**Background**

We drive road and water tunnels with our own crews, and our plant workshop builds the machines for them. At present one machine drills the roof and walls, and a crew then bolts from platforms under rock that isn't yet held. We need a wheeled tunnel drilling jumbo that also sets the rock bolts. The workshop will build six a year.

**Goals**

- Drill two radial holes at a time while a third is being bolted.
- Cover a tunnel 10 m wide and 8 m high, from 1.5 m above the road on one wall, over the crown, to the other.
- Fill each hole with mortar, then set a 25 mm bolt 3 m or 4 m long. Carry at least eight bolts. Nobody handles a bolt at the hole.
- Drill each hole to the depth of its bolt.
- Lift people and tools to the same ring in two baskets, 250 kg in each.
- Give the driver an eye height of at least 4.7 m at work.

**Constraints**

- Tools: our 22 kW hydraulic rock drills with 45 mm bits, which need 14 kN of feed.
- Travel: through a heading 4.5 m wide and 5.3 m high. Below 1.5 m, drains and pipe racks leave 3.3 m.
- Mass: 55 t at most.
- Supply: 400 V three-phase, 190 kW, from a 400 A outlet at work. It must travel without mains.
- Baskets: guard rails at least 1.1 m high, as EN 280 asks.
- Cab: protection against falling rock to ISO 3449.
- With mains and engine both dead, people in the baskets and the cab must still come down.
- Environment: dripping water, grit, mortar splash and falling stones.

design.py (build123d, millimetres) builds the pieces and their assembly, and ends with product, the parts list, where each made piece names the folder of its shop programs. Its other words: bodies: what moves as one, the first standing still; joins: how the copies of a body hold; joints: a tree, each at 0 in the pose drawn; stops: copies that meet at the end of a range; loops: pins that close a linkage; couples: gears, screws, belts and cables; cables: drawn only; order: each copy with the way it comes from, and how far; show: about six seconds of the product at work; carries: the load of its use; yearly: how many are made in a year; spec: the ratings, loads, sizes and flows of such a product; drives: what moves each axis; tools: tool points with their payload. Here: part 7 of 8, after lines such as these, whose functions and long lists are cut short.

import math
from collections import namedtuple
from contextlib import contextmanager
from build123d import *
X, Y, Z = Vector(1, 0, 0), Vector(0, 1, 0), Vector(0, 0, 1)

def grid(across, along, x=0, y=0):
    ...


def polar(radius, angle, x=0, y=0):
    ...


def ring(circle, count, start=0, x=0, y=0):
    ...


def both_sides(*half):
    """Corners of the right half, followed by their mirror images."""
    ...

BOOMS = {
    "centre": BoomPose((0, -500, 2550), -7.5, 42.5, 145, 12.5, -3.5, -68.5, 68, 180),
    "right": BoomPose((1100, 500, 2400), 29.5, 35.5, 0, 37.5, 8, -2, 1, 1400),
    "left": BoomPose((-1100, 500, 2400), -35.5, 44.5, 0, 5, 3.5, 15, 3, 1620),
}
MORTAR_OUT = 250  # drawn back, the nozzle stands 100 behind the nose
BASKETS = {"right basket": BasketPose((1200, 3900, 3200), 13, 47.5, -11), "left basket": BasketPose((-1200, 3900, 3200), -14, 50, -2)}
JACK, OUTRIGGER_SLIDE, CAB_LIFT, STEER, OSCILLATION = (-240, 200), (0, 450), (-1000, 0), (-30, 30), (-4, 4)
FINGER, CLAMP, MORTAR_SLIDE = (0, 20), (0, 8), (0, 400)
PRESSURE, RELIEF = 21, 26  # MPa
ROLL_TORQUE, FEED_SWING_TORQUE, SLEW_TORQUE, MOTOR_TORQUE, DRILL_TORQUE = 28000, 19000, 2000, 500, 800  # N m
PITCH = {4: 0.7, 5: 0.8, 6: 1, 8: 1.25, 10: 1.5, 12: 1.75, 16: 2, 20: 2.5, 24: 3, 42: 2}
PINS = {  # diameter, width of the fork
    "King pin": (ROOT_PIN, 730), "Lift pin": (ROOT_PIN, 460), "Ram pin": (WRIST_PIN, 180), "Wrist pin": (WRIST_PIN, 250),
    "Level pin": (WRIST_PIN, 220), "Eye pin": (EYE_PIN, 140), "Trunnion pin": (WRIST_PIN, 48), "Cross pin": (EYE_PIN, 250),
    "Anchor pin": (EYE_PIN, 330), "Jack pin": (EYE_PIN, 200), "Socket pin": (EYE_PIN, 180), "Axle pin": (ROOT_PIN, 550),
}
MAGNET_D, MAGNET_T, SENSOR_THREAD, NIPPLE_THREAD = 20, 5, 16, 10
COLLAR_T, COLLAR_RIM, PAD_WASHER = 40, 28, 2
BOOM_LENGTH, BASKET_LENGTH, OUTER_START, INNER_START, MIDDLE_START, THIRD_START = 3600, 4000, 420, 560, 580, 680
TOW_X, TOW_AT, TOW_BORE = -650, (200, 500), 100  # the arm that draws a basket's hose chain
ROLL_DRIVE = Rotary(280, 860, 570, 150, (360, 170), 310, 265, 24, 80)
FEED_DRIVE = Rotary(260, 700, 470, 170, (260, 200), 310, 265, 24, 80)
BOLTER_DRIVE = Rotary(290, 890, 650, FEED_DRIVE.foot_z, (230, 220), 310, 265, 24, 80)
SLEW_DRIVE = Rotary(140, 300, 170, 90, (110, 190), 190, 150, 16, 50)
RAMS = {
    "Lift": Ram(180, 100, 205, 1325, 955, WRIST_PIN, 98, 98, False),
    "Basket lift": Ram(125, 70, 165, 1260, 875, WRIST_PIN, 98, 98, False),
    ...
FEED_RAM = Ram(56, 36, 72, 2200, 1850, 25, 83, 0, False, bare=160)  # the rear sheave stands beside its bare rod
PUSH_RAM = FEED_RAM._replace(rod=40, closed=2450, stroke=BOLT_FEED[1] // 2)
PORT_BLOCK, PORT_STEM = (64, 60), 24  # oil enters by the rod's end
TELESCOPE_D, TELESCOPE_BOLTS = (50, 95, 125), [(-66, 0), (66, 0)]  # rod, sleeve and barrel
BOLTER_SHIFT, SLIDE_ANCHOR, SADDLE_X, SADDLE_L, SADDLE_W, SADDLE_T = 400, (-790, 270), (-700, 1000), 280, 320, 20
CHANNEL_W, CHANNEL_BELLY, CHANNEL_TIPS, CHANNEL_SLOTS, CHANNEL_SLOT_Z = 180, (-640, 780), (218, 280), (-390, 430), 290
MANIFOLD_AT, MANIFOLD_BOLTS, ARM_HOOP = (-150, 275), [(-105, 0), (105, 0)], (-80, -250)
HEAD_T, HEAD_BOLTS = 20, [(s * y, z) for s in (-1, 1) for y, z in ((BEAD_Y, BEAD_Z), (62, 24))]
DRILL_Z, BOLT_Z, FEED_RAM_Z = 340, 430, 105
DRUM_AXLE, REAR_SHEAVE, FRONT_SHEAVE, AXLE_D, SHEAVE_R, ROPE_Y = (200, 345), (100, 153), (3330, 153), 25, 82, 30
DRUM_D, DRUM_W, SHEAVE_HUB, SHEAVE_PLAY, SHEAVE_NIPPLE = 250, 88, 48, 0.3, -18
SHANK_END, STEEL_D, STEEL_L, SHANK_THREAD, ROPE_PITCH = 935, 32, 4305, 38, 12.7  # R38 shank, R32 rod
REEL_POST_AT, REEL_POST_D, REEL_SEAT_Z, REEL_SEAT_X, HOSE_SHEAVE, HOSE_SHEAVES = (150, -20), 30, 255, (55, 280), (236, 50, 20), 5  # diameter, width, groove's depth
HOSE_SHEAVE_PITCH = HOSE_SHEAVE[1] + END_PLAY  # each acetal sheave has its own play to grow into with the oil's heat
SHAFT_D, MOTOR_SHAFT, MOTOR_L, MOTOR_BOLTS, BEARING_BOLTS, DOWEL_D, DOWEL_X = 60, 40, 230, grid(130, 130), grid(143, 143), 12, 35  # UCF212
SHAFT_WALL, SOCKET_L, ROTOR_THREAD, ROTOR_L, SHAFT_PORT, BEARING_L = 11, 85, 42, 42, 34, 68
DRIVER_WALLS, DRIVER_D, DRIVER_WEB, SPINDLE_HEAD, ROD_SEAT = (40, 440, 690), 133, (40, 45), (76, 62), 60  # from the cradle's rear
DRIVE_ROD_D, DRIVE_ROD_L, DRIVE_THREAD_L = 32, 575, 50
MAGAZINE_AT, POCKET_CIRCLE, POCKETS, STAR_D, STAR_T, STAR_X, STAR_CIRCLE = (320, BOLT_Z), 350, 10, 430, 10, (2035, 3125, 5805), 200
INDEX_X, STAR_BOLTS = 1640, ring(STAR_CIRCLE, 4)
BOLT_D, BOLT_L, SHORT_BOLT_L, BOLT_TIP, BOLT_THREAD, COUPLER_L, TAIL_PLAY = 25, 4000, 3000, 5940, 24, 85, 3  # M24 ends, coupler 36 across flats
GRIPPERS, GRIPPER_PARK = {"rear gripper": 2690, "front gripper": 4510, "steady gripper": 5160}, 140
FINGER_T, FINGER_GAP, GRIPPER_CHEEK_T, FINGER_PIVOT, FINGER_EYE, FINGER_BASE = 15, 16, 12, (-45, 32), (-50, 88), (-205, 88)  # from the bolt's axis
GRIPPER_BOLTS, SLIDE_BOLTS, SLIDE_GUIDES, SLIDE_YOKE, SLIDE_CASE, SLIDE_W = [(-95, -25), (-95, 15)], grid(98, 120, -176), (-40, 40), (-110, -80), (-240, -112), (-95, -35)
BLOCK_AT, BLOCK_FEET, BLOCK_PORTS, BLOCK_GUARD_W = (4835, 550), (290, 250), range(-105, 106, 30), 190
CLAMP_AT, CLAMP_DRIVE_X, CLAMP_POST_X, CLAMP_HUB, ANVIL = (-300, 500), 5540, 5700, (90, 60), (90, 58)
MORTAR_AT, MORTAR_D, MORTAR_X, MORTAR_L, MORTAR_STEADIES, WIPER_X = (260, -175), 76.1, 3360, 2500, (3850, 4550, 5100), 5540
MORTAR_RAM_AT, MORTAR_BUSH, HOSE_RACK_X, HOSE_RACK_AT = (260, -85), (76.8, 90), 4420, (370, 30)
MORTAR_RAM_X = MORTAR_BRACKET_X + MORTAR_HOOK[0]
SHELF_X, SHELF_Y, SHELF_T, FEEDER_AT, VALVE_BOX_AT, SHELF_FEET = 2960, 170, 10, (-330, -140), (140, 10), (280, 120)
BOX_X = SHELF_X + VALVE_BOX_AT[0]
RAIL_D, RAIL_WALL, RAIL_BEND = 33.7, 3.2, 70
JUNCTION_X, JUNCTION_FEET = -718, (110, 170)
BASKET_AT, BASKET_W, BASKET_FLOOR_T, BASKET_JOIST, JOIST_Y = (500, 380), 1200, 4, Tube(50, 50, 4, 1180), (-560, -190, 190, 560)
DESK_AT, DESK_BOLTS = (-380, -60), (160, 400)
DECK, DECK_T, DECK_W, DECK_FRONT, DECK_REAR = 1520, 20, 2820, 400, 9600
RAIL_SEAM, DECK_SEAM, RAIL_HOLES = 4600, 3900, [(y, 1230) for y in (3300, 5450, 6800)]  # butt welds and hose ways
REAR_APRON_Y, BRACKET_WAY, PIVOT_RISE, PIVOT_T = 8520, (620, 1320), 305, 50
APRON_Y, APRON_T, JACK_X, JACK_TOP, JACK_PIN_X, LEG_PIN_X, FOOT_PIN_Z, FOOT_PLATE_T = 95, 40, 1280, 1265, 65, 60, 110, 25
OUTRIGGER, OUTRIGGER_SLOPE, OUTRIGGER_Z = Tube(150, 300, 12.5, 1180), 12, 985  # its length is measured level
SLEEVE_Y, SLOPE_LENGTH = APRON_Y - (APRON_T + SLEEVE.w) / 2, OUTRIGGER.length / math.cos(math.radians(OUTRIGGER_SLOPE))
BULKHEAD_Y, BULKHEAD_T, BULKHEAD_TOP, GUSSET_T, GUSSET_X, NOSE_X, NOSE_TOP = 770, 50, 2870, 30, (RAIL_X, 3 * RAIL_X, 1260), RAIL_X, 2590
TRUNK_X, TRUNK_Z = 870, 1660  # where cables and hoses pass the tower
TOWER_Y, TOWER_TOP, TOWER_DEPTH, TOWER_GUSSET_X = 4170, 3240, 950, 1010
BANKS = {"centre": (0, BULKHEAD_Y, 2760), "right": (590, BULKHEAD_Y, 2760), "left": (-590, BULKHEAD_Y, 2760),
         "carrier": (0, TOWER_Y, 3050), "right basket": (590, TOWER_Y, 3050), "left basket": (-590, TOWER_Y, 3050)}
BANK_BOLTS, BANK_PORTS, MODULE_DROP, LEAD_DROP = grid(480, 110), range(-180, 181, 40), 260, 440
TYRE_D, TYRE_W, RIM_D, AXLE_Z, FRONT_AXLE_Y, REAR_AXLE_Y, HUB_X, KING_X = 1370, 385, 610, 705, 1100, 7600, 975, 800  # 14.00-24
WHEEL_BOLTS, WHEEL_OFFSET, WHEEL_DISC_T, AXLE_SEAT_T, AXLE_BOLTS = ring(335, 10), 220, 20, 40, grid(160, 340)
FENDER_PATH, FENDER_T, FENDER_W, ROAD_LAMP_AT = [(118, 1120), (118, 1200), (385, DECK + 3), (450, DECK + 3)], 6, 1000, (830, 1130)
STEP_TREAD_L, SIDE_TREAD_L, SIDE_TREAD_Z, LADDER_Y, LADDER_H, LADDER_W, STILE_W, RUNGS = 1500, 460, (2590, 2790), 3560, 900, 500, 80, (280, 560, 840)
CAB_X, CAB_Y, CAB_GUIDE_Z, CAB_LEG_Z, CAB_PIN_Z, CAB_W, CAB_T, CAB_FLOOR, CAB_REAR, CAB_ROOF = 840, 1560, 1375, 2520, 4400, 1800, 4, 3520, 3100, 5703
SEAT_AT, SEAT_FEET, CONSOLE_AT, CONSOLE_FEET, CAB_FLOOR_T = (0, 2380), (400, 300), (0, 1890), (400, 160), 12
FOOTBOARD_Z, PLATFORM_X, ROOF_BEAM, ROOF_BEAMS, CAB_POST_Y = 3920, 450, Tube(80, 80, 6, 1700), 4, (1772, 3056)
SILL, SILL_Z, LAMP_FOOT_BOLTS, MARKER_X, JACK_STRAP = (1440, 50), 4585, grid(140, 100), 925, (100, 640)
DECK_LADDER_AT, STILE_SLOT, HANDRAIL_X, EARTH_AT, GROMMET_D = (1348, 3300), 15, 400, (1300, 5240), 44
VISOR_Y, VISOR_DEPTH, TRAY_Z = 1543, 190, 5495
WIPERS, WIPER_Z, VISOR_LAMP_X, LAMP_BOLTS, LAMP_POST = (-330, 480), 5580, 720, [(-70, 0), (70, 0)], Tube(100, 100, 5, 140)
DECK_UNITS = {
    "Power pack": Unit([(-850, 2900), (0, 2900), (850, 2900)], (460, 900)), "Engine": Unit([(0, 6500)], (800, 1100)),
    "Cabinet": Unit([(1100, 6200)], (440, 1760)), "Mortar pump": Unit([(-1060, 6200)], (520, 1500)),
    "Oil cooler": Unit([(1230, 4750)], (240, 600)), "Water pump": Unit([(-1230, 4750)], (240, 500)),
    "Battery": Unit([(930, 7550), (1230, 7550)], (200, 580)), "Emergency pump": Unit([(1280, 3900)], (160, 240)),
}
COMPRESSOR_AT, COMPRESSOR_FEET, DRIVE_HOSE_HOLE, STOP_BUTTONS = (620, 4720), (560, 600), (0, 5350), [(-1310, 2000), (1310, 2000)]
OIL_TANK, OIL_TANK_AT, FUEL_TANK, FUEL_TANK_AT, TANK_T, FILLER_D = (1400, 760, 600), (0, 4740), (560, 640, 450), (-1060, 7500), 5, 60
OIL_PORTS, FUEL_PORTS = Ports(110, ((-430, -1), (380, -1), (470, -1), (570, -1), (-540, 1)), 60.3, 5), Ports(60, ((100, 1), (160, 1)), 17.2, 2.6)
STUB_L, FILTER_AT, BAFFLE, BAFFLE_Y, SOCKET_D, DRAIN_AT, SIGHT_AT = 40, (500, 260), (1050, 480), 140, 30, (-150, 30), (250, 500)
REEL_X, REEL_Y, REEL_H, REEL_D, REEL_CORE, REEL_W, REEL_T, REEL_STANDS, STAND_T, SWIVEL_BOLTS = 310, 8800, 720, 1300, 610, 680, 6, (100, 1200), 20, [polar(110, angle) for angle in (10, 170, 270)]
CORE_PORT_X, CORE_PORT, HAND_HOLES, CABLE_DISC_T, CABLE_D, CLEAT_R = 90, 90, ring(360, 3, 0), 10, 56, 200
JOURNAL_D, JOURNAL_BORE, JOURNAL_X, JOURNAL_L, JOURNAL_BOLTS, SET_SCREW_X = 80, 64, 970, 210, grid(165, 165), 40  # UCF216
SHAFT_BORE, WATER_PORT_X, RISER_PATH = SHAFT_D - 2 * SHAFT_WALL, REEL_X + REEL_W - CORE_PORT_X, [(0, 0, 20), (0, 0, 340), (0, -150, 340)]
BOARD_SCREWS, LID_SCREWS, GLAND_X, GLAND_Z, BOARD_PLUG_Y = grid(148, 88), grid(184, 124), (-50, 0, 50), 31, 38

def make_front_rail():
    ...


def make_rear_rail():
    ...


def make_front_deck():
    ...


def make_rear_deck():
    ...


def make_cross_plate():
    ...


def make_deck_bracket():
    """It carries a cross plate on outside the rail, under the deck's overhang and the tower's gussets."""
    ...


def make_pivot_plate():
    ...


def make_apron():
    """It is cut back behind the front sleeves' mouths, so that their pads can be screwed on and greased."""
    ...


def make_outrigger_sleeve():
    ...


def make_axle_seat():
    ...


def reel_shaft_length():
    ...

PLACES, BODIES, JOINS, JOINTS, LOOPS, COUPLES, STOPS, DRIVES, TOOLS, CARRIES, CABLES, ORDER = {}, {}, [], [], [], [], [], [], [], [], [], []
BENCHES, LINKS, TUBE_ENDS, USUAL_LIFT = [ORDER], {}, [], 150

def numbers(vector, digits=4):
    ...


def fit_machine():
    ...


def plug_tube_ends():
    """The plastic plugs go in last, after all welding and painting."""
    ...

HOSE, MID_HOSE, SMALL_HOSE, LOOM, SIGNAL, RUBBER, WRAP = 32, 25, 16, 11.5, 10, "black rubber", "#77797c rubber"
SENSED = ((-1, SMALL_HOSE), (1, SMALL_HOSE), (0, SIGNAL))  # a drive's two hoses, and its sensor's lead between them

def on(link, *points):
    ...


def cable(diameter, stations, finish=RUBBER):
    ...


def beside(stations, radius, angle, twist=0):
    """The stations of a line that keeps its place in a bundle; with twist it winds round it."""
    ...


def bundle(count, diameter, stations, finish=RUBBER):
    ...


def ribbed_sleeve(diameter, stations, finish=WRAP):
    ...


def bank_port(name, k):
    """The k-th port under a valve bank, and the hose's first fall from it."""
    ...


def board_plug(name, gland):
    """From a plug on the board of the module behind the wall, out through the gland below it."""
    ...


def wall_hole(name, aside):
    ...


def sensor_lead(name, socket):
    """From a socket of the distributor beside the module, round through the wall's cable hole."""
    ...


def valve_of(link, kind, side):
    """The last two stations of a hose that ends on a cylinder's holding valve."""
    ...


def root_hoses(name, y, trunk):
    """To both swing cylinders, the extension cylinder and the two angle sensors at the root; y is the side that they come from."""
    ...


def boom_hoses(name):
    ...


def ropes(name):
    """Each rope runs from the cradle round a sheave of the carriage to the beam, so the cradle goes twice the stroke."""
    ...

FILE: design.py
def feed_hoses(name):
    """Percussion and rotation take two hoses each over the drums; the outer ones bring water and air."""
    side, holder, (x, z) = -1 if name == "left" else 1, name + " holder", DRUM_AXLE
    manifold_x, manifold_z = MANIFOLD_AT
    for y, diameter in both_sides((72, MID_HOSE), (97, MID_HOSE), (120, 20)):
        out = math.copysign(115, y) + y
        wrap = [(x + u, y, z + v) for u, v in (polar(DRUM_D / 2 - 6, angle) for angle in (90, 135, 180, 225, 270))]
        home = [(-60, out, 560), (manifold_x + y / 2, out, 400), (manifold_x + y / 2, out, manifold_z + 65)] if y * side > 0 else [
            (-250, out, 450), (-470 + abs(y), out * 0.7, 140), (-450 + abs(y), side * 130, 120), (manifold_x - 60 + abs(y) / 2, side * 200, manifold_z - 65)]
        cable(diameter, on(name + " feed", (20, y * 0.5, DRILL_Z + 60), (-110, y * 0.9, 455)) + on(name + " carriage", *wrap, (x + 160, y, 228), (x + 420, out, 190))
              + on(name + " beam", (2330, out, 120), (2900, out, 230)) + on(holder, *home))
    for s, diameter in SENSED:
        port = (manifold_x + 80, side * 190, manifold_z + 20 * s)
        cable(diameter, on(holder, port, (100, side * 210, 210 + 20 * s), (220, side * 190, 60), (FEED_DRIVE.d / 2 + 1, side * (170 + 15 * s), 0)))
        cable(diameter, on(holder, port, (280, side * 190, 280 + 20 * s), (420 + 20 * s, side * 125, CHANNEL_SLOT_Z), (430 + 20 * s, side * 38, CHANNEL_SLOT_Z)))
        cable(diameter, on(holder, (manifold_x + 20 * s, side * 160, manifold_z + 65), (-400, side * 255, 470))
              + on(name + " beam", (1300, side * (150 + 10 * s), 50), (60, side * (150 + 10 * s), 60), (-130, side * 130, 95 + 18 * s),
                   (-170, side * 40, FEED_RAM_Z + 18 * s), (-HEAD_T - PORT_BLOCK[1], 0, FEED_RAM_Z + 18 * s)))


def mortar_hose(along_boom):
    """Six metres lie in a bight along the beam, for the feeder to push into the hole."""
    supply = on("carrier", (-1060, 5328, 1690), (-930, 5230, 1700), (-TRUNK_X, 4900, TRUNK_Z + 50), (-TRUNK_X, 4000, TRUNK_Z + 50), (-1250, 3400, 1600), (-1200, 1950, 1700),
                (-1150, 1560, 2150), (-1120, 1100, 2380), (-950, 800, 2600))
    bight = on("centre holder", (-240, -280, -300), (-480, -280, -50), (-620, -240, 330))
    bight += on("centre beam", (2400, -200, -10), (1200, -200, 60), (500, -200, 90), (250, -310, 140), (500, -430, 170), (1530, -430, 110), (1830, 0, -420), (2050, 240, -660), (2250, 260, -560), (2320, 260, -230))
    fed = on("centre beam", *[(SHELF_X + FEEDER_AT[0] + x, MORTAR_AT[0], FEEDER_AT[1]) for x in (-200, -150, 150, 200)])
    cable(36, supply + along_boom + bight + fed + on("mortar slide", *[(MORTAR_X + x, *MORTAR_AT) for x in (-60, 100, MORTAR_L + 60)]))


def bolter_hoses():
    beam_link, (rack_y, rack_z) = "centre beam", HOSE_RACK_AT
    for k in range(6):
        u, v, z = 60 * (k % 3 - 1), 80 * (k // 3) - 30, rack_z - 55 + 22 * k
        run = on(beam_link, (BOX_X + u, 397, v), (BOX_X + u + 90, 520, v - 20), (3600, 560, -190 + 22 * k), (4000, 390, z - 20), (HOSE_RACK_X - 60, rack_y, z), (HOSE_RACK_X + 60, rack_y, z))
        if k < 4:
            run += on(beam_link, (4690 + 40 * k, 380, -300 - 15 * k), (5030, 350, -290 + 12 * k), (5300, 320, -250))
            x = WIPER_X - 45 + 30 * k
            run += on("mortar slide", (x - 230, 290, -290), (x - 160, 270, -500), (x - 50, 260, -540), (x, 260, -400), (x, 260, MORTAR_AT[1] - 116))
        else:
            x = MORTAR_RAM_X + (150, 610)[k - 4]
            run += on(beam_link, (x - 60, 400, -40), (x, MORTAR_RAM_AT[0] + 28, MORTAR_RAM_AT[1]))
        cable(20, run)
    back, under = (BOX_X - 121, 300, 40), [(2780, 260, 60), (2410, 240, -20), (2350, 0, -90), (2350, -380, 40)]
    along = [*under[:3], (2000, -170, 20), (1200, -150, 70), (500, -140, 70)]
    for y in (-48, 48):
        bundle(2, SMALL_HOSE, on(beam_link, back, (2920, 340, -40), (2760, 480, FEEDER_AT[1] + y), (SHELF_X + FEEDER_AT[0] + 15, 410, FEEDER_AT[1] + y)))
    for run in (on(beam_link, back, (2800, 230, 110), (2000, 210, 130), (1690, 230, -20), (1510, 290, 60), (1490, 320, 330), (1560, *MAGAZINE_AT), (INDEX_X - 1, *MAGAZINE_AT)),
                on(beam_link, back, *along, (30, -160, 100), (-160, -110, FEED_RAM_Z), (-170, -15, FEED_RAM_Z), (-HEAD_T - PORT_BLOCK[1], 0, FEED_RAM_Z)),
                on(beam_link, back, *under, (2430, -560, 480), (2620, -560, 570), (4300, -560, 590), (4500, -490, 640), (4640, -380, 600), (BLOCK_AT[0] - 126, -380, 590)),
                on(beam_link, (BOX_X, 250, 104), (BOX_X + 50, 250, 160), (3480, 230, 170), (4280, 220, 130)) + on("centre holder", (760, 200, 330), (480, 150, CHANNEL_SLOT_Z), (430, 42, CHANNEL_SLOT_Z)),
                on(beam_link, (BOX_X + 121, 350, -40), (3480, 380, -120), (4000, 380, -200)) + on("centre holder", (640, 270, 20), (BOLTER_SHIFT + BOLTER_DRIVE.d / 2 + 1, 220, 0))):
        for s, diameter in SENSED:
            cable(diameter, beside(run, 13 * s, 0))
    cable(SIGNAL, on("centre holder", (JUNCTION_X, 69, 0), (-690, 200, 20), (-520, 330, 150), (0, 600, 220), (670, 600, 230))  # its bight rolls with the feed slide
          + on(beam_link, (4330, 600, -50), (4110, 580, 80), (3480, 580, 40), (BOX_X + 100, 386, 10)), "#d8c35a rubber")
    transfer_hoses()


def transfer_hoses():
    """Each gripper's slide and finger, the clamp and the driver have a valve section and two hoses of their own."""
    def port(section, s, heading):
        x = BLOCK_PORTS[section]
        return on("transfer valves", (x, -30 + 20 * s, 140), (x, -70 + 20 * s, 200), (x + 60 * heading, -155 + 8 * s, 150))

    def along_rail(lane, s, *xs):
        return on(beam_link, *[(x, -510 + 24 * lane, 612 + 9 * s) for x in xs])

    beam_link, size = "centre beam", RAMS["Transfer"]
    for k, (name, x) in enumerate(GRIPPERS.items()):
        heading, middle = 1 if x > BLOCK_AT[0] else -1, x + sum(SLIDE_W) / 2
        for s in (-1, 1, 0):
            rail = along_rail(0, s, 4400, 4250, x + 400, x + 250) if k == 0 else on(beam_link, (middle - 20 * heading, -400, 690 + 9 * s))
            cable(SIGNAL, port(1 + 2 * k, s, heading) + rail + on(beam_link, (middle, -590 + 25 * s, 640), (middle - 40, -610 + 25 * s, BOLT_Z + 70), (middle - size.outside / 2, -610 + 25 * s, BOLT_Z)))
        for s in (-1, 1):
            rail = along_rail(1, s, 4400, 4250, x + 400, x + 250) if k == 0 else []
            cable(SIGNAL, port(2 + 2 * k, s, heading) + rail + on(beam_link, (x - 60 * heading, -340, 690 + 9 * s)) + on(name + " finger barrel", (60 + 20 * s, 90, 0), (60 + 20 * s, 17, 0)))
    for s, diameter in SENSED:
        x = CLAMP_DRIVE_X - SLEW_DRIVE.foot_x + 30 * s
        cable(diameter, port(7, s, 1) + on(beam_link, (x - 70, -260, 700), (x, CLAMP_AT[0], CLAMP_AT[1] + SLEW_DRIVE.d / 2)))
    for k, diameter in enumerate((20, 20, SMALL_HOSE, SMALL_HOSE, SIGNAL)):  # the driver's two lines, drain, brake and encoder
        z, radius = REEL_SEAT_Z + HEAD_T + k * HOSE_SHEAVE_PITCH + HOSE_SHEAVE[1] / 2, HOSE_SHEAVE[0] / 2 - HOSE_SHEAVE[2] + diameter / 2 + 1
        (x, y), (u, v) = REEL_POST_AT, polar(26, 45 * k - 90, 0, BOLT_Z)
        wrap = [(x + 120, y - radius, z), *[(*polar(radius, angle, x, y), z) for angle in range(270, 89, -30)], (x + 120, y + radius, z)]
        run = port(0, k / 2 - 1, -1) + along_rail(2 + k % 2, 2 * (k // 2), 4330, 2620) + on(beam_link, (2470, -260, (z + 620) / 2), (2380, y - radius - 10, z))
        cable(diameter, run + on("centre carriage", *wrap) + on("centre feed", (-60, u, v), (DRIVER_WALLS[0] + HEAD_T / 2, u, v)))


def basket_hoses(name):
    """On top of the boom they double back in a chain, whose bend rolls along with the first stage."""
    side = 1 if name.startswith("right") else -1
    y, lift, third, tow = -side, name + " lift", name + " second stage", BASKET_LENGTH + TOW_X
    start = on("carrier", (side * 620, 3980, 2650), (side * 720, 3780, 2620))
    trunk = start + on(name + " swing", (330, y * 420, -250)) + on(lift, (560, y * 330, 40), (800, y * 190, 240), (1150, -y * 95, 205), (2850, -y * 95, 205), (3020, -y * 50, 260))
    chain = on(lift, (2880, 0, 220), (2600, 0, 210)) + on(name + " first stage", (1250, 0, 210), (1000, 0, 215), (860, -y * 30, 360), (1000, -y * 70, 505), (1250, -y * 90, 510))
    chain += on(third, (tow - 150, -y * TOW_AT[0], TOW_AT[1]), (tow + 80, -y * TOW_AT[0], TOW_AT[1]))
    hang = on(third, (3600, -y * 20, 500), (3500, y * 230, 360), (3250, y * 330, 80), (3170, y * 380, -130), (3330, y * 520, -130), (3700, y * 400, 150), (3950, y * 230, 20))
    root_hoses(name, y, trunk)
    trunk += chain + hang
    for k, s in enumerate((-1, 1)):
        round_ram = on(lift, (900, y * 230, -60), (1150, y * 200, -300)) + on(lift, (1000, -110, -540), (880, 110, -540)) * (y < 0)
        across = on(third, (3650, y * 230, 180)) + on(third, (3450, -120, 440), (3200 + 25 * s, 150, 430)) * (y < 0) + on(third, (3350, 280, 250)) * (y > 0)
        for j, (leave, branch) in enumerate(((4, round_ram + valve_of(lift, "Basket lift", s)), (None, across + valve_of(name + " level", "Level", s)),
                                             (None, on(name + " level", (300, y * 230, 0), (500, y * 170, 60 + 12 * s), (500, y * 72, 60 + 12 * s))))):
            cable(SMALL_HOSE, bank_port(name, 2 + 2 * j + k) + beside(trunk, 22, 60 * (2 * j + k))[:leave] + branch)
    up_to_desk = on(name + " slew", *[(DESK_AT[0], y * out, z) for out, z in ((250, -110), (140, -55), (30, -30), (0, BASKET_FLOOR_T))])
    cable(SIGNAL, sensor_lead(name, 3) + beside(trunk, 32, 30)[1:] + up_to_desk)
    round_head = on(third, (3950, -120, -190), (3950, 190, -170)) * (y < 0)
    cable(SIGNAL, sensor_lead(name, 5) + beside(trunk, 32, 150)[1:] + round_head + on(name + " level", (-10, 250, -20), (0, 192, 0)))
    cable(SIGNAL, sensor_lead(name, 6) + beside(trunk, 32, 270)[1:] + on(name + " level", (300, y * 240, 20), (500, y * 170, 95), (500, y * 71, 95)))
    cable(75, chain, "black plastic")
    ribbed_sleeve(85, hang[1:], "#5d6672 rubber")
    loop = on(third, (3480, -y * 250, 60), (3330, -y * 300, -260), (3480, -y * 360, -330), (3850, -y * 260, 0))
    air = on("carrier", (COMPRESSOR_AT[0], 4389, 3400), (side * 700, 4000, 3380)) + trunk[2:-len(hang)] + on(third, (3570, -y * 230, 360))
    cable(MID_HOSE, air + loop + on(name + " slew", (-420, -y * 350, -130), (-420, -y * 400, 0)))
    ribbed_sleeve(70, loop, "#5d6672 rubber")


def stub_ends(size, at, ports):
    return [(at[0] + x, at[1] + side * ((size[1] + TANK_T) / 2 + STUB_L), DECK + SHELF_T + ports.height) for x, side in ports.places]


def coil_way(name):
    x, y, z = BANKS[name]
    return [(0, 330, 2130), (430, 330, 2130), (440, 480, 2620)] if name == "centre" else [(x + 170, y - 190, z - 300), (x + 200, y - 220, z - 110)]

def carrier_lines():
    def deck_run(diameter, *points, count=1):
        bundle(count, diameter, on("carrier", *points)) if count > 1 else cable(diameter, on("carrier", *points))

    def trunk(side, k, *points):
        x, z = polar(60, 36 * k, side * TRUNK_X, TRUNK_Z)
        return (x + side * 70, 5359, z), (x, 5100, z), (x, 4300, z), (x, 4050, z), *points

    port = REEL_X + CORE_PORT_X
    in_drum = [(JOURNAL_X + JOURNAL_L + 20, 0, 0), (JOURNAL_X, 0, 0), (JOURNAL_X - 80, 0, 0), (700, 30, -90), (540, -20, -200), (port + 20, -150, -160),
               (port, -CLEAT_R, -40), (port, -CLEAT_R, 40), (port, -120, 170), (port, -28, 260), (port, 28, 340), (port, 130, 345)]
    on_riser = [(WATER_PORT_X, RISER_PATH[-1][1] - run, RISER_PATH[-1][2]) for run in (20, 75)] + [(WATER_PORT_X, -335, 220)]
    for name, turn, diameter, start, first in (("cable reel", 1, CABLE_D, in_drum, 1), ("water reel", -1, 50, on_riser, 2)):
        radius = (REEL_CORE + diameter) / 2 + 2
        coils = [(start[-1][0] + turn * k * 7.5, *polar(radius, 90 - 45 * turn * k)) for k in range(first, 73)]
        x = turn * (REEL_STANDS[0] + coils[-1][0])
        cable(diameter, on(name, *start, *coils) + on("carrier", (x, 9150, 2520), (x, 9700, 1900), (turn * 900, 10300, 300), (turn * 900, 11000, diameter / 2)))
    deck_run(CABLE_D, (1412, REEL_Y, 2240), (1470, 8600, 2150), (1330, 8100, 1950), (1150, 7300, 1950), (1150, 7041, 1950))
    deck_run(50, (-1372, REEL_Y, 2240), (-1450, 8600, 2150), (-1410, 7900, 1650), (-1390, 5300, 1620), (-1240, 5060, 1610), (-1230, 4941, 1610))
    deck_run(50, (-1230, 4559, 1610), (-1200, 4450, 1900), (-1010, 4650, 2300), (1010, 4650, 2300), (1230, 4600, 2050), (1230, 4600, 1786))
    deck_run(20, (930, 7350, 1791), (930, 7250, 1880), (930, 7041, 1880))
    deck_run(20, (1230, 7350, 1791), (1230, 7250, 1880), (1230, 7041, 1880))
    deck_run(20, (930, 7750, 1791), (1080, 7750, 1870), (1230, 7750, 1791))
    deck_run(20, (900, 5359, 2700), (700, 5260, 3000), (620, 5260, 3400), (620, 5051, 3450))
    deck_run(20, (900, 5359, 2300), (600, 5270, 2300), (-1000, 5270, 2300), (-1230, 5050, 2250), (-1230, 4886, 2250))
    deck_run(20, (900, 5359, 2350), (600, 5300, 2350), (-700, 5330, 2300), (-730, 6500, 1750), (-929, 6850, 1690))
    for k, (x, y, z) in enumerate(stub_ends(FUEL_TANK, FUEL_TANK_AT, FUEL_PORTS)):
        deck_run(SMALL_HOSE, (x, y, z), (x + 30, y + 90 - 20 * k, z), (-560, 7950, 1600), (-540, 7100, 1700 + 20 * k), (-251, 6800, 1800 + 40 * k))
    deck_run(SMALL_HOSE, (1120, 5359, 1650), (1120, 5270, 1600), (1180, EARTH_AT[1], DECK + 12), (EARTH_AT[0] - 58, EARTH_AT[1], DECK + 8))
    for z in (500, 1000):
        cable(8, on("cab lift", *[(s * (HANDRAIL_X - RAIL_D / 2), LADDER_Y, CAB_FLOOR + z - 40 * (not s)) for s in (-1, 0, 1)]), "zinc steel")
    deck_run(20, (859, 6900, 1700), (770, 6960, 1680), (740, 7900, 1620), (540, 7900, 1620), (540, 7100, 1700), (251, 6800, 1800), count=2)
    deck_run(HOSE, (0, 5519, 1850), (0, 5380, 1750), (0, 5340, 1450), (0, 5280, 1270), (0, 5100, 1200), (0, 4200, 1200), (0, 2400, 1200), (0, 1900, 900), (0, 1721, 720), count=2)
    bundle(2, HOSE, on("carrier", (0, 5519, 1780), (0, 5420, 1700), (0, 5390, 1450), (0, 5700, 1200), (0, 6350, 1200), (0, 6750, 850)) + on("rear axle", (0, -621, 15)))
    brake = [(-70, 5519, 1800), (-60, 5400, 1720), (-55, 5370, 1450)]  # its pressure holds the spring brakes off
    deck_run(SMALL_HOSE, *brake, (-70, 5280, 1260), (-70, 5100, 1200), (-70, 2400, 1200), (-70, 1900, 900), (-70, 1721, 720))
    cable(SMALL_HOSE, on("carrier", *brake, (-70, 5700, 1200), (-70, 6350, 1200), (-70, 6750, 850)) + on("rear axle", (-70, -621, 15)))
    deck_run(SIGNAL, (880, 5359, 2100), (600, 5290, 2100), (250, 5400, 2000), (141, 5650, 1900))
    *_, spare, suction = stub_ends(OIL_TANK, OIL_TANK_AT, OIL_PORTS)
    hub_x, hub_y, hub_z = BANKS["carrier"]
    deck_run(50, suction, (suction[0], 5300, 1660), (-330, 5430, 1820), (-220, 5599, 1860))
    deck_run(MID_HOSE, (-220, 5680, 1941), (-220, 5560, 2300), (-150, 5200, 2650), (-70, 4450, hub_z - 30), (-70, hub_y + 1, hub_z))
    deck_run(MID_HOSE, (60, 5680, 2001), (150, 5450, 2200), (700, 5260, 2200), (1150, 5240, 2100), (1230, 5080, 1950), (1230, 5080, 1786))
    pump_x, pump_y = DECK_UNITS["Emergency pump"].places[0]
    deck_run(MID_HOSE, spare, (spare[0], 4120, 1645), (700, 3940, 1760), (1050, pump_y, 1700), (pump_x - 56, pump_y, 1620))
    deck_run(SMALL_HOSE, (pump_x, pump_y + 71, 1620), (1200, 4080, 1800), (400, 4100, 2100), (60, 4120, 2550), (hub_x + 20, hub_y - 30, hub_z - 65))
    deck_run(20, *trunk(1, 9, (1050, 3980, 1800), (pump_x - 63, pump_y, 1800)))
    for name, (x, y, z) in BANKS.items():  # the service line, through a check valve in each bank's inlet
        way = [(x / 2, 4480, hub_z)] if y == TOWER_Y else [(-250, 4520, 2750), (-520 + x / 20, 4250, 2380), (-520 + x / 20, 2000, 2350), (x + 35, 1500, 2400)]
        if name != "carrier":
            deck_run(SMALL_HOSE, (x / 15, hub_y + 1, hub_z + 25), (x / 15, 4380, hub_z + 20), *way, (x + 35, y + 250, z + 10), (x + 35, y + 1, z + 25))
    deck_run(50, (1230, 4329, 1690), (1200, 4280, 2000), (1010, 4600, 2230), (760, 4930, 2200), (561, OIL_TANK_AT[1] + FILTER_AT[1], 2200))
    for k, ((x, y), name) in enumerate(zip(DECK_UNITS["Power pack"].places, ("left", "centre", "right"))):
        bank_x, wall_y, bank_z = BANKS[name]
        (lane, *mouth), back = stub_ends(OIL_TANK, OIL_TANK_AT, OIL_PORTS)[k], wall_y + BULKHEAD_T
        deck_run(36, *trunk(1, k, ((-380, 480, 800)[k], 3820, 1900), ((-700, 400, 820)[k], 3480, 2130), (x, y + 350, 2170), (x, y + 151, 2150)))
        deck_run(60, (lane, *mouth), (lane, 4000, 1645), (lane, 3500, 1650), (lane, 2350, 1700), (x + math.copysign(131, lane - x), 2110, 1850))
        deck_run(HOSE, (x, y - 951, 1850), ((x + bank_x) / 2, 1790, 1950), (bank_x, 1500, 2300), (bank_x, back + 200, bank_z - 20), (bank_x, wall_y + 1, bank_z))
        deck_run(40, (bank_x + 70, wall_y + 1, bank_z), (bank_x + 70, back + 200, bank_z - 20), (bank_x + 70, 1500, 2350), (560 + 45 * k, 2000, 2300), (560 + 45 * k, 4250, 2350),
                 (1010, 4750 + 45 * k, 2400), (1230, 4850 + 60 * k, 2100), (1230, 4850 + 60 * k, 1786))
        for j, source in enumerate(([(1230, 4430 + 45 * k, 1786), (1230, 4480, 2150), (1010, 4620, 2450)], [(500 + 40 * k, 5051, 3350), (450, 5260, 3300), (450, 5100, 2700)])):
            at, lane = bank_x - 45 - 35 * j, 340 + 90 * j + 30 * k  # flushing water from the cooler, air from the compressor
            deck_run(MID_HOSE, *source, (lane, 4500, 2420), (lane, 4150, 2400), (lane, 2000, 2350), (at, 1500, 2400), (at, back + 200, bank_z - 20), (at, wall_y + 1, bank_z))
        bank_x, wall_y, bank_z = BANKS[name + " basket" if x else "carrier"]
        deck_run(MID_HOSE, (x, 2110, 1981), ((-620, -380, 520)[k], 2500, 2260), ((-610, -380, 500)[k], 4200, 2290), ((-560, -200, 500)[k], 4450, 2650), (bank_x, 4400, bank_z - 20), (bank_x, wall_y + 1, bank_z), count=2)
    for k, (name, (x, y, z)) in enumerate(BANKS.items()):
        gland = [(x + GLAND_X[2], y + BULKHEAD_T + GLAND_Z, z - MODULE_DROP - 200), *reversed(board_plug(name, 2))]
        way = [(880, 5359, 2500), (x, 4700, 2480)] if y == TOWER_Y else trunk(1, 3 + k, (500, 3600, 1600), (450, 1850, 1600), (x + 60, 1540, 1720), (x + 60, 1500, 2130), (x + 55, 1100, 2190))
        deck_run(SIGNAL, *way, *gland)
        cable(SIGNAL, on("carrier", *board_plug(name, 1)) + wall_hole(name, 15)
              + on("carrier", *coil_way(name), (x + 285, y - 190, z - 30), (x + 280, y - 80, z), (x + 216, y - 60, z)))
    for k, (x, y) in enumerate(STOP_BUTTONS):
        deck_run(SIGNAL, *trunk(1, 6 + k, (x * 0.9, 3700, 1545), (x, 3300, 1545), (x, y + 41, 1555)))
    cable(SMALL_HOSE, on("carrier", *trunk(1, 8, (500, 3700, 2300))) + on("cab lift", (430, 2600, 3200), (*CONSOLE_AT, 3380), (*CONSOLE_AT, CAB_FLOOR), (*CONSOLE_AT, FOOTBOARD_Z - 1)))
    for side in (-1, 1):
        def out(k):
            return [(side * BANK_PORTS[-k], TOWER_Y - 60 - run, z) for run, z in ((0, 2940), (25, 2600), (150, 2050))]

        forward = on("carrier", *out(1), (side * 500, 3650, 1640), (side * 520, 3300, 1590), (side * 520, 1950, 1590), (side * 700, 1760, 1590), (side * 1200, 1700, 1590),
                     (side * 1450, 1380, 1580), (side * 1450, 650, 1620), (side * 1470, 330, 1680))  # the bight gives the outrigger its slack
        bundle(2, SMALL_HOSE, forward + on(f"front {'right' if side > 0 else 'left'} jack top", (side * 120, 90, 330), (0, 0, 110), (0, 0, -15)))
        under = [(side * 720, 3930, 1680), (side * 810, 4100, 1620), (side * 810, 5150, 1620), (side * 300, 5330, 1640), (side * 65, 5330, 1560), (side * 70, 5350, 1400),
                 (side * 230, *RAIL_HOLES[1]), (side * 450, *RAIL_HOLES[1])]
        (way_x, way_z), jack_y = BRACKET_WAY, REAR_APRON_Y + APRON_Y + APRON_T / 2

        def along(aside, *ys):
            return [(side * (way_x + aside), y, way_z) for y in ys]

        deck_run(SMALL_HOSE, *out(2), *under, *along(0, 5800, 6350), *[(side * 430, y, 1440) for y in (6800, 7300, 7900, 8350)], (side * 700, jack_y, 1440),
                 (side * 1150, jack_y, 1450), (side * JACK_X, jack_y, 1340), (side * JACK_X, jack_y, 1250), count=2)
        deck_run(SMALL_HOSE, (side * BANK_PORTS[-1], TOWER_Y - 90, 2985), *out(1)[1:], *under[:-2], (side * 110, 5250, 1230), (side * 120, 5100, 1200), (side * 120, 2400, 1200), (side * 110, 800, 1200),
                 (side * 95, 260, 1190), (side * 95, 160, 1255), (side * 100, 40, 1290), (side * 112, SLEEVE_Y, 1190), (side * 105, SLEEVE_Y, 1120), count=2)
        deck_run(SMALL_HOSE, *out(3), *under, *along(20, 5250, 5000, 2600, 2300), (side * 750, 2000, 1340), (side * CAB_X, 1650, 1325), (side * CAB_X, 1590, 1400), count=2)
        deck_run(SMALL_HOSE, *out(4), (side * 760, 3930, 1650), (side * 850, 4100, 1590), (side * 800, 5200, 1580), (side * 725, 5500, 1570), (side * 725, 7700, 1570),
                 (side * 715, 8000, 1570), (side * 250, 8350, 1800), (side * 180, REEL_Y - 70, 2240), count=2)
        cable(SMALL_HOSE, on("carrier", *out(5), *under, *along(-40, 5800, 6350), (side * 430, 6900, 1100), (side * 420, 7250, 700)) + on("rear axle", (side * 420, -141, 0)))
        lamp_x, lamp_z = side * ROAD_LAMP_AT[0], ROAD_LAMP_AT[1] + 55
        under_deck = [(880, 5359, 1700), (400, 5290, 1700), *under[-4:]]
        deck_run(SIGNAL, *under_deck, *along(-60, 5250, 5000, 2600, 2300), (side * 500, 1800, 1440), (side * 560, 600, 1400), (side * 900, 250, 1200), (side * 910, 163, 1254), (side * 890, 80, 1290), (lamp_x, 45, lamp_z))
        deck_run(SIGNAL, *under_deck, *along(-70, 5800, 6350), *[(side * 480, y, 1470) for y in (6800, 7300, 7900, 8300)], (side * 600, 8520, 1400), (lamp_x, jack_y - 55, 1290), (lamp_x, jack_y - 45, lamp_z))
        inside = [(side * 256, 1860, 4530), (side * 800, 1850, 4600), (side * 870, 1830, 4900), (side * 870, 1830, 5400), (side * 820, 1830, 5560)]
        cable(SIGNAL, on("cab lift", *inside, (WIPERS[side > 0] + side * 60, 1800, WIPER_Z), (WIPERS[side > 0], 1754, WIPER_Z)))
        through = [(side * VISOR_LAMP_X, 1790, WIPER_Z), (side * VISOR_LAMP_X, 1730, WIPER_Z), (side * VISOR_LAMP_X, 1690, WIPER_Z - 5)]
        cable(SIGNAL, on("cab lift", *inside, *through, (side * VISOR_LAMP_X, 1640, 5535), (side * VISOR_LAMP_X, VISOR_Y + 21, 5545)))
        cable(SIGNAL, on("cab lift", *inside, *through, (side * 740, 1660, 5530), (side * 880, 1690, 5440), (side * 885, 1690, 4900), (side * CAB_X, CAB_Y + 21, 4800)))
        cable(SIGNAL, on("cab lift", (side * (VISOR_LAMP_X + 30), VISOR_Y + 21, 5545), (side * 790, 1610, 5535), (side * 890, 1610, 5535), (side * MARKER_X, VISOR_Y + 21, 5545)))


def lay_hoses():
    for name in BOOMS:
        boom_hoses(name)
        ropes(name)
        bolter_hoses() if name == "centre" else feed_hoses(name)
    for name in BASKETS:
        basket_hoses(name)
    carrier_lines()


def flows():
    """The passages that lie in made pieces; hoses and bought units close the circuits."""
    def flow(of, bar, bore, link, inlet, outlet):
        return {"of": of, "bar": bar, "bore": bore, "in": numbers(LINKS[link].point(*inlet)), "out": numbers(LINKS[link].point(*outlet))}

    x, y, z = stub_ends(OIL_TANK, OIL_TANK_AT, OIL_PORTS)[-1]
    return [
        flow("water", 10, 25, "water reel", (WATER_PORT_X, RISER_PATH[-1][1] + 10, RISER_PATH[-1][2]), (MOTOR_L + reel_shaft_length() - 2 * ROTOR_L, 0, 0)),
        flow("oil", 0.2, 40, "carrier", (x, y + 250, z), (x, y + 10, z)),
    ]


# ================================================================ Materials and bought parts
S355, S235, PIN_STEEL, ACETAL = "structural steel S355", "mild steel S235", "alloy steel 42CrMo4", "acetal (POM)"
ORANGE, BLACK, DARK, GREY, STONE = "#ee5a1c paint", "#1c1d20 paint", "#34373b paint", "#7c8288 paint", "#a9a59b paint"
MADE = {
    (PIN_STEEL, ORANGE): list(PINS),
    ("steel C45", "blackened steel"): ["Sheave axle", "Drum axle", "Sheave", "Pad keeper"],
    ("case-hardening steel 16MnCr5", "blackened steel"): ["Root bush", "Wrist bush"],
    ("phosphor bronze", "bronze"): ["Guide shoe", "Wear pad", "Mortar bush"],
    (ACETAL, "black plastic"): ["Round pad", "Saddle pad", "Guide bush", "Hose drum", "Cradle liner", "Hose sheave"],
    (S355, ORANGE): [
        "Pedestal plate", "Pedestal lug", "Swing lug", "Yoke cheek", "Yoke eye", "Yoke wing", "Lift boss", "Outer tube", "Inner tube", "Basket outer tube",
        "Basket inner tube", "Tail bar", "Boom ear", "Wishbone", "Flare plate", "Lift lug", "Outer collar", "Middle collar", "Hose hoop", "Arm hoop",
        "Head plate", "Inner tube cap", "Wrist boss", "Knuckle cheek", "Knuckle plate", "Wrist cheek", "Drive flange", "Arm foot", "Holder floor", "Saddle",
        "Cage apron", "Cage frame", "Cage wall", "Cage bar", "Level boss", "Level cheek", "Slew seat", "Basket hub", "Jack housing", "Jack cap", "Jack collar",
        "Jack gusset", "Cab socket", "Socket cap", "Socket collar", "Tower plate", "Tower gusset", "Tower top", "Basket head plate", "Tow arm", "Apron rib",
        "Jack strap", "Cab post", "Post web", "Roof rail", "Roof beam", "Cable journal", "Hose rack", "Yoke barrel", "Wing gusset", "Drill head plate",
        "Drill knuckle cheek", "Drill knuckle plate", "Drill wrist cheek", "Holder channel", "Holder seat", "Holder band", "Saddle rib", "Slide steady",
        "Outrigger beam", "Hose bar", "Cage rafter", "Cage cheek"],
    (S235, ORANGE): [
        "Sensor bracket", "Lift sensor bracket", "Holder guard", "Near hoop", "Far hoop", "Hoop tie", "Box guard", "Basket joist", "Basket floor", "Kick plate",
        "Basket rail", "Basket post", "Fender rail", "Lamp post", "Lamp seat", "Cab front", "Cab side", "Cab back", "Cab floor", "Cab roof", "Visor",
        "Visor tray", "Ladder stile", "Ladder rung", "Oil tank shell", "Oil tank end", "Oil tank base", "Fuel tank shell", "Fuel tank end", "Fuel tank base",
        "Hood half", "Reel disc", "Reel core", "Reel shaft", "Handrail", "Oil tank stub", "Fuel tank stub", "Guard strut", "Gate rail", "Gate bar",
        "Gate sleeve", "Lamp foot", "Lamp hood", "Footboard", "Door track", "Cab door", "Tank baffle", "Hatch ring", "Hatch cover", "Cable disc", "Water riser",
        "Wrist hood", "Corner pole", "Pole socket", "Socket ring", "Basket sill"],
    (S355, DARK): [
        "Front rail", "Rear rail", "Cross plate", "Front deck", "Rear deck", "Apron", "Bulkhead", "Bulkhead gusset", "Nose plate", "Nose cheek", "Nose top",
        "Axle seat", "Reel motor stand", "Reel stand", "Cab leg", "Basket middle tube", "Carriage bar", "Barrel saddle", "Rear head", "Deck bracket",
        "Pivot plate", "Box cover", "Box end cover", "Cable stand", "Front cover"],
    (S355, GREY): ["Outrigger", "Cab guide", "Jack leg", "Outrigger sleeve", "Sleeve collar", "Sleeve doubler"],
    (S235, GREY): ["Fender", "Step frame", "Step tread", "Hose shelf", "Side tread", "Step cheek"],
    (S355, STONE): ["Foot plate", "Foot lug", "Front head", "Middle guide", "Slide bracket", "Slide anchor", "Slide lug", "Cradle stop"],
    (S355, BLACK): [
        "Bolter nose", "Side rail", "Magazine shaft", "Bearing post", "Clamp post", "Mortar bracket", "Mortar tube", "Mortar shelf", "Bolter bar",
        "Sheave seat", "Sheave post", "Driver base", "Motor wall", "Bearing wall", "Tie strip", "Driver barrel", "Stub shaft", "Stop disc", "Magazine bracket",
        "Transfer post", "Transfer rail", "Valve seat", "Valve guard", "Clamp flange", "Clamp shaft", "Clamp hub", "Clamp jaw", "Clamp anvil",
        "Mortar steady", "Mortar lug"],
    (S355, "#6b5440 paint"): ["Star wheel"],
    ("rubber NR", "#6b5440 rubber"): ["Star clip"],
    ("rubber NR", "black rubber"): ["Nose buffer"],
    ("rubber NBR", "black rubber"): ["Module gasket", "Hatch gasket"],
    ("aluminium 6061-T6", "aluminium"): ["Feed beam", "Bolter beam", "Cradle", "Module case", "Module lid", "Magnet holder"],
    ("stainless steel 304", "stainless steel"): ["Feed strip", "Bolter strip", "Pad shim", "Plug shim", "Shoe shim", "Liner shim", "Sill strip"],
    ("wear steel 450 HB", "blackened steel"): ["Gripper cheek", "Gripper finger"],
    (S355, "blackened steel"): ["Gripper spacer"],
    (PIN_STEEL, "blackened steel"): ["Driver spindle", "Drive rod"],
    (S235, BLACK): ["Cable hook", "Hose bail"],
    ("FR4", "green plastic"): ["Boom board"],
}


def thread(size, start, way, length, male=False, pitch=None):
    return {"male": male, "d": size, "pitch": pitch or PITCH[size], "from": numbers(start), "to": numbers(Vector(start) + way * length)}


def bought(name, kilograms, finish, *threads, material="steel"):
    return {"bought": name, "grams": round(1000 * kilograms), "finish": finish, "material": material, **({"threads": list(threads)} if threads else {})}


def bought_ram(kind, size, barrel_kg, rod_kg, *rod_threads):
    name = f"hydraulic cylinder {size.bore}/{size.rod} x {size.stroke}, {PRESSURE} MPa, with greased bushes, holding valve" + " and stroke transducer" * (kind in ("Extension", "Slide", "Feed", "Push"))
    return {kind + " barrel": bought(name, barrel_kg, ORANGE), kind + " rod": bought(name, rod_kg, "chrome", *rod_threads)}


def bought_rotary(kind, size, torque, housing_kg, shaft_kg, finish=ORANGE, shaft=None):
    name = f"helical rotary actuator {size.d} x {size.length}, {torque} N m, with holding valve and encoder"
    foot = [thread(size.bolt, (x, y, size.foot_z), -Z, 2.25 * size.bolt) for x, y in grid(*size.foot_bolts, size.foot_x)]
    flange = [thread(size.bolt, (0, y, z), X, 40) for y, z in ring(size.circle, 6)]
    return {kind + " housing": bought(name, housing_kg, finish, *foot), shaft or kind + " shaft": bought(name, shaft_kg, finish, *flange)}


def bought_swivel(piece, name, kilograms, *threads):
    return {piece: bought(name, kilograms, GREY), piece + " rotor": bought(name, 3, "steel", *threads)}


def wheel_threads(*faces):
    return [thread(24, (x, y, z), -X if x > 0 else X, 60) for x in faces for y, z in WHEEL_BOLTS]


TELESCOPE = "two-stage double-acting hydraulic cylinder 80/50 and 110/95, stroke 2000 a stage, 21 MPa, each stage with its own ports, holding valve and stroke transducer"
DRIVE_AXLE = "planetary drive axle 50 t with hydraulic motor and spring-applied brakes"
STEER_AXLE = "planetary steering axle 20 t with greased centre pivot, hydraulic motor, spring-applied brakes and steering cylinder"
ORBIT, DRIFTER = "orbital hydraulic motor 315 cm3 with brake, encoder and cross-port reliefs set to 11 MPa", "hydraulic rock drill 22 kW with rotation motor"
GUIDED = "guided hydraulic cylinder 32/20 x 285, 21 MPa, with two guide rods, yoke and stroke transducer"
FINGER_RAM, MORTAR_RAM = "hydraulic cylinder 25/12 x 25, 21 MPa, with clevis", "hydraulic cylinder 40/25 x 400, 21 MPa, with holding valve, tapped M16 at both ends"
LAMP, TWIN_LAMP = "LED work lamp 24 V 50 W", "twin LED driving lamp 24 V 30 W"
BOUGHT = {
    **bought_ram("Lift", RAMS["Lift"], 140, 85), **bought_ram("Basket lift", RAMS["Basket lift"], 90, 42), **bought_ram("Swing", RAMS["Swing"], 42, 16),
    **bought_ram("Wrist", RAMS["Wrist"], 55, 30), **bought_ram("Level", RAMS["Level"], 20, 12), **bought_ram("Extension", RAMS["Extension"], 98, 64),
    **bought_ram("Slide", RAMS["Slide"], 36, 31, thread(20, (0, 0, 0), -X, 40)), **bought_ram("Jack", RAMS["Jack"], 36, 28), **bought_ram("Cab", RAMS["Cab"], 38, 20),
    **bought_ram("Drill wrist", RAMS["Drill wrist"], 34, 16), **bought_ram("Outrigger", RAMS["Outrigger"], 17, 11),
    **bought_ram("Feed", FEED_RAM, 28, 16, thread(PORT_STEM, (0, 0, 0), -X, 40)), **bought_ram("Push", PUSH_RAM, 31, 21, thread(PORT_STEM, (0, 0, 0), -X, 40)),
    "Telescope rod": bought(TELESCOPE, 37, "chrome"), "Telescope barrel": bought(TELESCOPE, 72, BLACK),
    "Telescope sleeve": bought(TELESCOPE, 44, "chrome", *[thread(16, (MIDDLE_START, y, z), X, 30) for y, z in TELESCOPE_BOLTS]),
    **bought_rotary("Roll", ROLL_DRIVE, ROLL_TORQUE, 190, 85), **bought_rotary("Feed swing", FEED_DRIVE, FEED_SWING_TORQUE, 200, 90),
    **bought_rotary("Bolter swing", BOLTER_DRIVE, ROLL_TORQUE, 265, 115), **bought_rotary("Slew", SLEW_DRIVE, SLEW_TORQUE, 26, 13),
    **bought_rotary("Clamp", SLEW_DRIVE, SLEW_TORQUE, 26, 13, BLACK, "Slew shaft"),
    "Orbit motor": bought(ORBIT, 20, BLACK), "Orbit shaft": bought(ORBIT, 2.5, "steel"), "Flange bearing": bought("flange ball bearing UCF212", 4.3, BLACK),
    "Rock drill": bought(DRIFTER, 180, DARK), "Shank": bought(DRIFTER, 4, "steel", thread(SHANK_THREAD, (SHANK_END, 0, 0), -X, 85, True, ROPE_PITCH)),
    "Coupling": bought("coupling sleeve R38-R32", 1.8, "blackened steel", thread(SHANK_THREAD, (-80, 0, 0), X, 80, pitch=ROPE_PITCH),
                       thread(STEEL_D, (80, 0, 0), -X, 80, pitch=ROPE_PITCH)),
    "Drill rod": bought("drifter rod R32 x 4305", 25, "steel", thread(STEEL_D, (0, 0, 0), X, 90, True, ROPE_PITCH),
                        thread(STEEL_D, (STEEL_L, 0, 0), -X, 70, True, ROPE_PITCH)),
    "Drill bit": bought("button bit 45 R32", 0.7, "steel", thread(STEEL_D, (-60, 0, 0), X, 60, pitch=ROPE_PITCH)),
    "Nose pad": bought("rubber buffer 160 x 125 with M16 stud", 3.2, "#8d887c rubber", thread(16, (0, 0, 0), -X, 18, True)),
    **{piece: bought(f"rock bolt 25 x {length} with M24 coupler", length / 250, "blackened steel", thread(BOLT_THREAD, (0, 0, 0), X, DRIVE_THREAD_L + 10))
       for piece, length in (("Rock bolt", BOLT_L), ("Short bolt", SHORT_BOLT_L))},
    "Rope terminal": bought("swaged terminal for 9 wire rope with M12 stud", 0.08, "zinc steel", thread(12, (0, 0, 0), -X, 18, True)),
    "Rope tensioner": bought("swivel terminal for 9 wire rope with long M12 stud and hexagon socket", 0.13, "zinc steel", thread(12, (-55, 0, 0), X, 105, True)),
    "Transfer barrel": bought(GUIDED, 9, BLACK),
    "Transfer rod": bought(GUIDED, 5, "chrome", *[thread(10, (u, v, -FINGER_GAP / 2 - GRIPPER_CHEEK_T), -Z, 46) for u, v in GRIPPER_BOLTS]),
    "Finger barrel": bought(FINGER_RAM, 0.4, BLACK), "Finger rod": bought(FINGER_RAM, 0.2, "chrome"),
    "Mortar barrel": bought(MORTAR_RAM, 7, BLACK, thread(16, (0, 0, 0), X, 30)), "Mortar rod": bought(MORTAR_RAM, 2.5, "chrome", thread(16, (0, 0, 0), -X, 40)),
    "Transfer valve block": bought("CAN valve block, 8 sections, 24 V", 34, BLACK),
    "Finger dowel": bought("hardened dowel ISO 8734 12 m6 x 40", 0.035, "steel"),
    "Beam dowel": bought("slotted spring pin ISO 8752 50 x 150", 1.36, "steel"),
    "Wide washer M10": bought("wide washer DIN 9021 M10", 0.012, "zinc steel"),
    "Mortar nozzle": bought("rubber collar nozzle 76 with band clamp", 2.5, "#3a3632 rubber", material="rubber"), "Hose wiper": bought("clamp-on hose washer 76", 12, BLACK),
    "Hose feeder": bought("hydraulic roller feeder for 40 hose", 34, BLACK), "Bolter valve box": bought("CAN valve block, 10 sections and 6 through ways, 24 V", 30, "stainless steel"),
    "Feed manifold": bought("CAN valve block, 3 sections and 6 through ways, 24 V", 18, ORANGE), "Junction box": bought("junction box IP67", 6, STONE),
    "Sensor box": bought("passive distributor IP67, 8 sockets M12, two of them 12-pole", 0.35, "black plastic", material="PA6"),
    "Front axle": bought(DRIVE_AXLE, 920, DARK), "Front hubs": bought(DRIVE_AXLE, 480, DARK, *wheel_threads(HUB_X, -HUB_X)),
    "Rear axle": bought(STEER_AXLE, 800, DARK), "Steering knuckle": bought(STEER_AXLE, 55, DARK), "Rear hub": bought(STEER_AXLE, 150, DARK, *wheel_threads(HUB_X - KING_X)),
    "Rim": bought("wheel rim 10.00-24", 85, ORANGE), "Tyre": bought("tyre 14.00-24, 28 ply", 160, "black rubber", material="rubber"),
    "Power pack": bought("electric motor 400 V 55 kW with load-sensing piston pump, SAE C", 620, GREY),
    "Engine": bought("diesel engine 170 kW with radiator, CAN controller, fuel shut-off, hydrostatic pump with brake valve, and service pump", 1150, DARK),
    "Cabinet": bought("switch cabinet 400 V 400 A with breakers, earth leakage relay, contactors, safety relay, controller and 24 V 60 A charger", 650, ORANGE),
    "Mortar pump": bought("mortar mixer with screw pump, 400 V 7.5 kW", 600, GREY), "Oil cooler": bought("water-cooled oil cooler 60 kW", 75, GREY),
    "Water pump": bought("booster pump 400 V 11 kW", 160, GREY), "Battery": bought("lead-acid battery 12 V 200 Ah in its tray, with terminal fuse", 62, "black plastic"),
    "Compressor": bought("screw compressor 400 V 7.5 kW", 190, "#a3203f paint"), "Filler cap": bought("weld-in filler neck with breather", 0.8, BLACK),
    "Return filter": bought("tank-top return filter 10 um with weld-in neck", 7, BLACK),
    **bought_swivel("Slip ring", "slip ring 4 x 400 A, bore 80", 19, thread(8, (SET_SCREW_X, 0, JOURNAL_D / 2 + 15), -Z, 15)),
    **bought_swivel("Water swivel", "water swivel M42 x 2", 5, thread(ROTOR_THREAD, (-STAND_T, 0, 0), -X, ROTOR_L, True)),
    "Journal bearing": bought("flange ball bearing UCF216", 7.3, BLACK), "Cable cleat": bought("weld-on cable cleat 56", 1.6, "zinc steel"),
    "Hose coupling": bought("weld-on hose coupling DN25 with ferrule, 16 bar", 0.7, "zinc steel"),
    "Drain plug": bought("weld-in socket G3/4 with magnetic drain plug", 0.25, BLACK), "Sight glass": bought("weld-in socket with oil sight glass", 0.3, BLACK),
    "Emergency pump": bought("emergency lowering pump 24 V 2 kW with its own fuse and start button", 16, GREY),
    "Port block": bought("twin port block with hollow M24 stem, for a hollow-rod cylinder", 1.3, "zinc steel", thread(PORT_STEM, (0, 0, 0), -Z, HEAD_T + 32, True)),
    "Marker lamp": bought("LED marker lamp 24 V 3 W with M10 stud", 0.4, BLACK, thread(10, (0, 0, 0), -Z, 18, True), material="aluminium"),
    "Sheave bush": bought("bronze plain bush 25 x 30 x 80 with grease hole and groove", 0.15, "bronze", material="bronze"),
    "Earth lug": bought("cable lug 95 mm2 M10", 0.06, "copper", material="copper"),
    "Grommet": bought("rubber grommet 44 for 4 sheet", 0.02, "black rubber", material="rubber"),
    "Valve bank": bought("proportional valve bank, 9 sections with hand levers and port reliefs, inlet check valves, water and air valves, 24 V", 52, BLACK),
    "Angle sensor": bought("contactless angle sensor M16, 5 V, IP69", 0.12, "black plastic", thread(SENSOR_THREAD, (0, 0, 0), -Z, 26, True)),
    "Magnet": {"bought": f"MAGNET {MAGNET_D}x{MAGNET_T}"},
    "Pin dowel": bought("coiled spring dowel ISO 8748 14 x 32", 0.026, "steel"), "Drive dowel": bought("hardened dowel ISO 8734 20 m6 x 60", 0.15, "steel"),
    "Grease nipple": bought("grease nipple M10", 0.01, "zinc steel", thread(NIPPLE_THREAD, (0, 0, 0), -Z, 8, True)),
    "Gland": bought("cable gland M20 x 1.5", 0.02, "black plastic", thread(20, (0, 0, 0), -Z, 10, True, 1.5), material="PA6"),
    "Work lamp": bought(LAMP, 1.6, BLACK, material="aluminium"), "Lamp lens": bought(LAMP, 0.15, "white plastic", material="PC"),
    "Road lamp": bought(TWIN_LAMP, 1.2, BLACK, thread(16, (0, 0, 0), -Z, 30, True), material="aluminium"),
    "Road lens": bought(TWIN_LAMP, 0.04, "white plastic", material="PC"),
    "Windscreen": bought("laminated safety glass 1740 x 780 x 6", 20, "clear", material="glass"),
    "Side pane": bought("safety glass 1140 x 780 x 6", 13, "clear", material="glass"), "Rear pane": bought("safety glass 480 x 640 x 6", 4.6, "clear", material="glass"),
    "Wiper": bought("wiper 24 V 30 W with arm and blade", 1.5, BLACK, thread(16, (0, 0, 0), -Z, 25, True)),
    "Seat": bought("operator's seat with armrest joysticks", 55, "black plastic"), "Console": bought("console 24 V with touch screen and stop button", 45, DARK),
    "Basket desk": bought("basket control desk 24 V with inclinometer and stop button", 18, ORANGE),
    "Stop button": bought("emergency stop station, two channels", 0.5, "#c0281e plastic", material="PC"),
    "Screw M4x8": {"bought": "ISO4762 M4x8"}, "Screw M5x12": {"bought": "ISO4762 M5x12"}, "Nut M10": {"bought": "ISO4032 M10"}, "Nut M16": {"bought": "ISO4032 M16"},

    "Pad bolt M10x25": bought("hexagon bolt M10x25 with captive lock washer", 0.03, "zinc steel", thread(10, (0, 0, -PAD_WASHER), -Z, 25 - PAD_WASHER, True)),
    "Rail plug": bought("ribbed tube plug 33.7", 0.01, "black plastic", material="HDPE"), "Pole plug": bought("ribbed tube plug 48.3", 0.01, "black plastic", material="HDPE"),
    "Set screw M8x12": {"bought": "ISO4026 M8x12"},
    "Nut M12": {"bought": "ISO4032 M12"}, "Drum washer": bought("wide washer DIN 9021 M12", 0.02, "zinc steel"), "Dowel": {"bought": f"ISO2338 {DOWEL_D}x{SHAFT_D}"},
}

fit_machine()
plug_tube_ends()
lay_hoses()

# The work: the front jacks are spread, booms and baskets go to their holes, the mortar tube is drawn back, and the feeds press on the rock. Two drills
# bore while the driver sets a 4 m bolt in one stroke; the clamp holds its coupler, and the grippers reach into the magazine for the next.
JACKS_UP = {"front right jack": JACK[0], "front left jack": JACK[0]}
SPREAD = {"front right outrigger": OUTRIGGER_SLIDE[1], "front left outrigger": OUTRIGGER_SLIDE[1]}
JACKS_DOWN = dict.fromkeys(JACKS_UP, -math.ceil(polar(OUTRIGGER_SLIDE[1], OUTRIGGER_SLOPE)[1]))
REACH = {
    "right extension": 900, "left extension": 900, "centre extension": 900, "cab lift": -400, "magazine": -360 / POCKETS,
    "right basket first stage": 900, "right basket second stage": 900, "left basket first stage": 900, "left basket second stage": 900,
}
COLLAR = {"right feed slide": 700, "left feed slide": 700, "centre feed slide": 700, "mortar slide": -MORTAR_OUT}
BORE = {"right feed": 2200, "left feed": 2000, "centre feed": 3920, "right rotation": 1440, "left rotation": 1440, "centre rotation": 720}
FETCH = {"bolt clamp": 1 - CLAMP[1], "rear gripper": RAMS["Transfer"].stroke, "front gripper": RAMS["Transfer"].stroke, "right feed": 1000, "left feed": 900}
GRIP = {"rear gripper finger": -FINGER[1], "front gripper finger": -FINGER[1], "right feed": 0, "left feed": 0}
NEXT_HOLE = {
    "right swing": 10, "right lift": -14, "right tilt": -15, "right wrist swing": -12, "right roll": -20, "right feed swing": -14, "centre lift": -8,
    "centre swing": 4, "centre tilt": -4, "centre wrist swing": 4, "centre roll": 18, "centre feed swing": 8, "left swing": -6, "left lift": -8,
    "left tilt": -6, "left wrist swing": -5, "left roll": -20, "left feed swing": -16, "right basket slew": -12, "left basket slew": 12,
    "right basket swing": 8, "right basket lift": -8, "right basket level": 8, "left basket swing": -8, "left basket lift": -8, "left basket level": 8,
}


def copies(name, piece):
    return [place * piece for place in PLACES[name]]


if __name__ == "__main__":
    assembly = Compound(children=[
        *copies("Front rail", make_front_rail()),  # Front rail
        *copies("Rear rail", make_rear_rail()),  # Rear rail
        *copies("Cross plate", make_cross_plate()),  # Cross plate
        *copies("Pivot plate", make_pivot_plate()),  # Pivot plate
        *copies("Axle seat", make_axle_seat()),  # Axle seat
        *copies("Front deck", make_front_deck()),  # Front deck
        *copies("Rear deck", make_rear_deck()),  # Rear deck
        *copies("Deck bracket", make_deck_bracket()),  # Deck bracket
        *copies("Apron", make_apron()),  # Apron
        *copies("Outrigger sleeve", make_outrigger_sleeve()),  # Outrigger sleeve
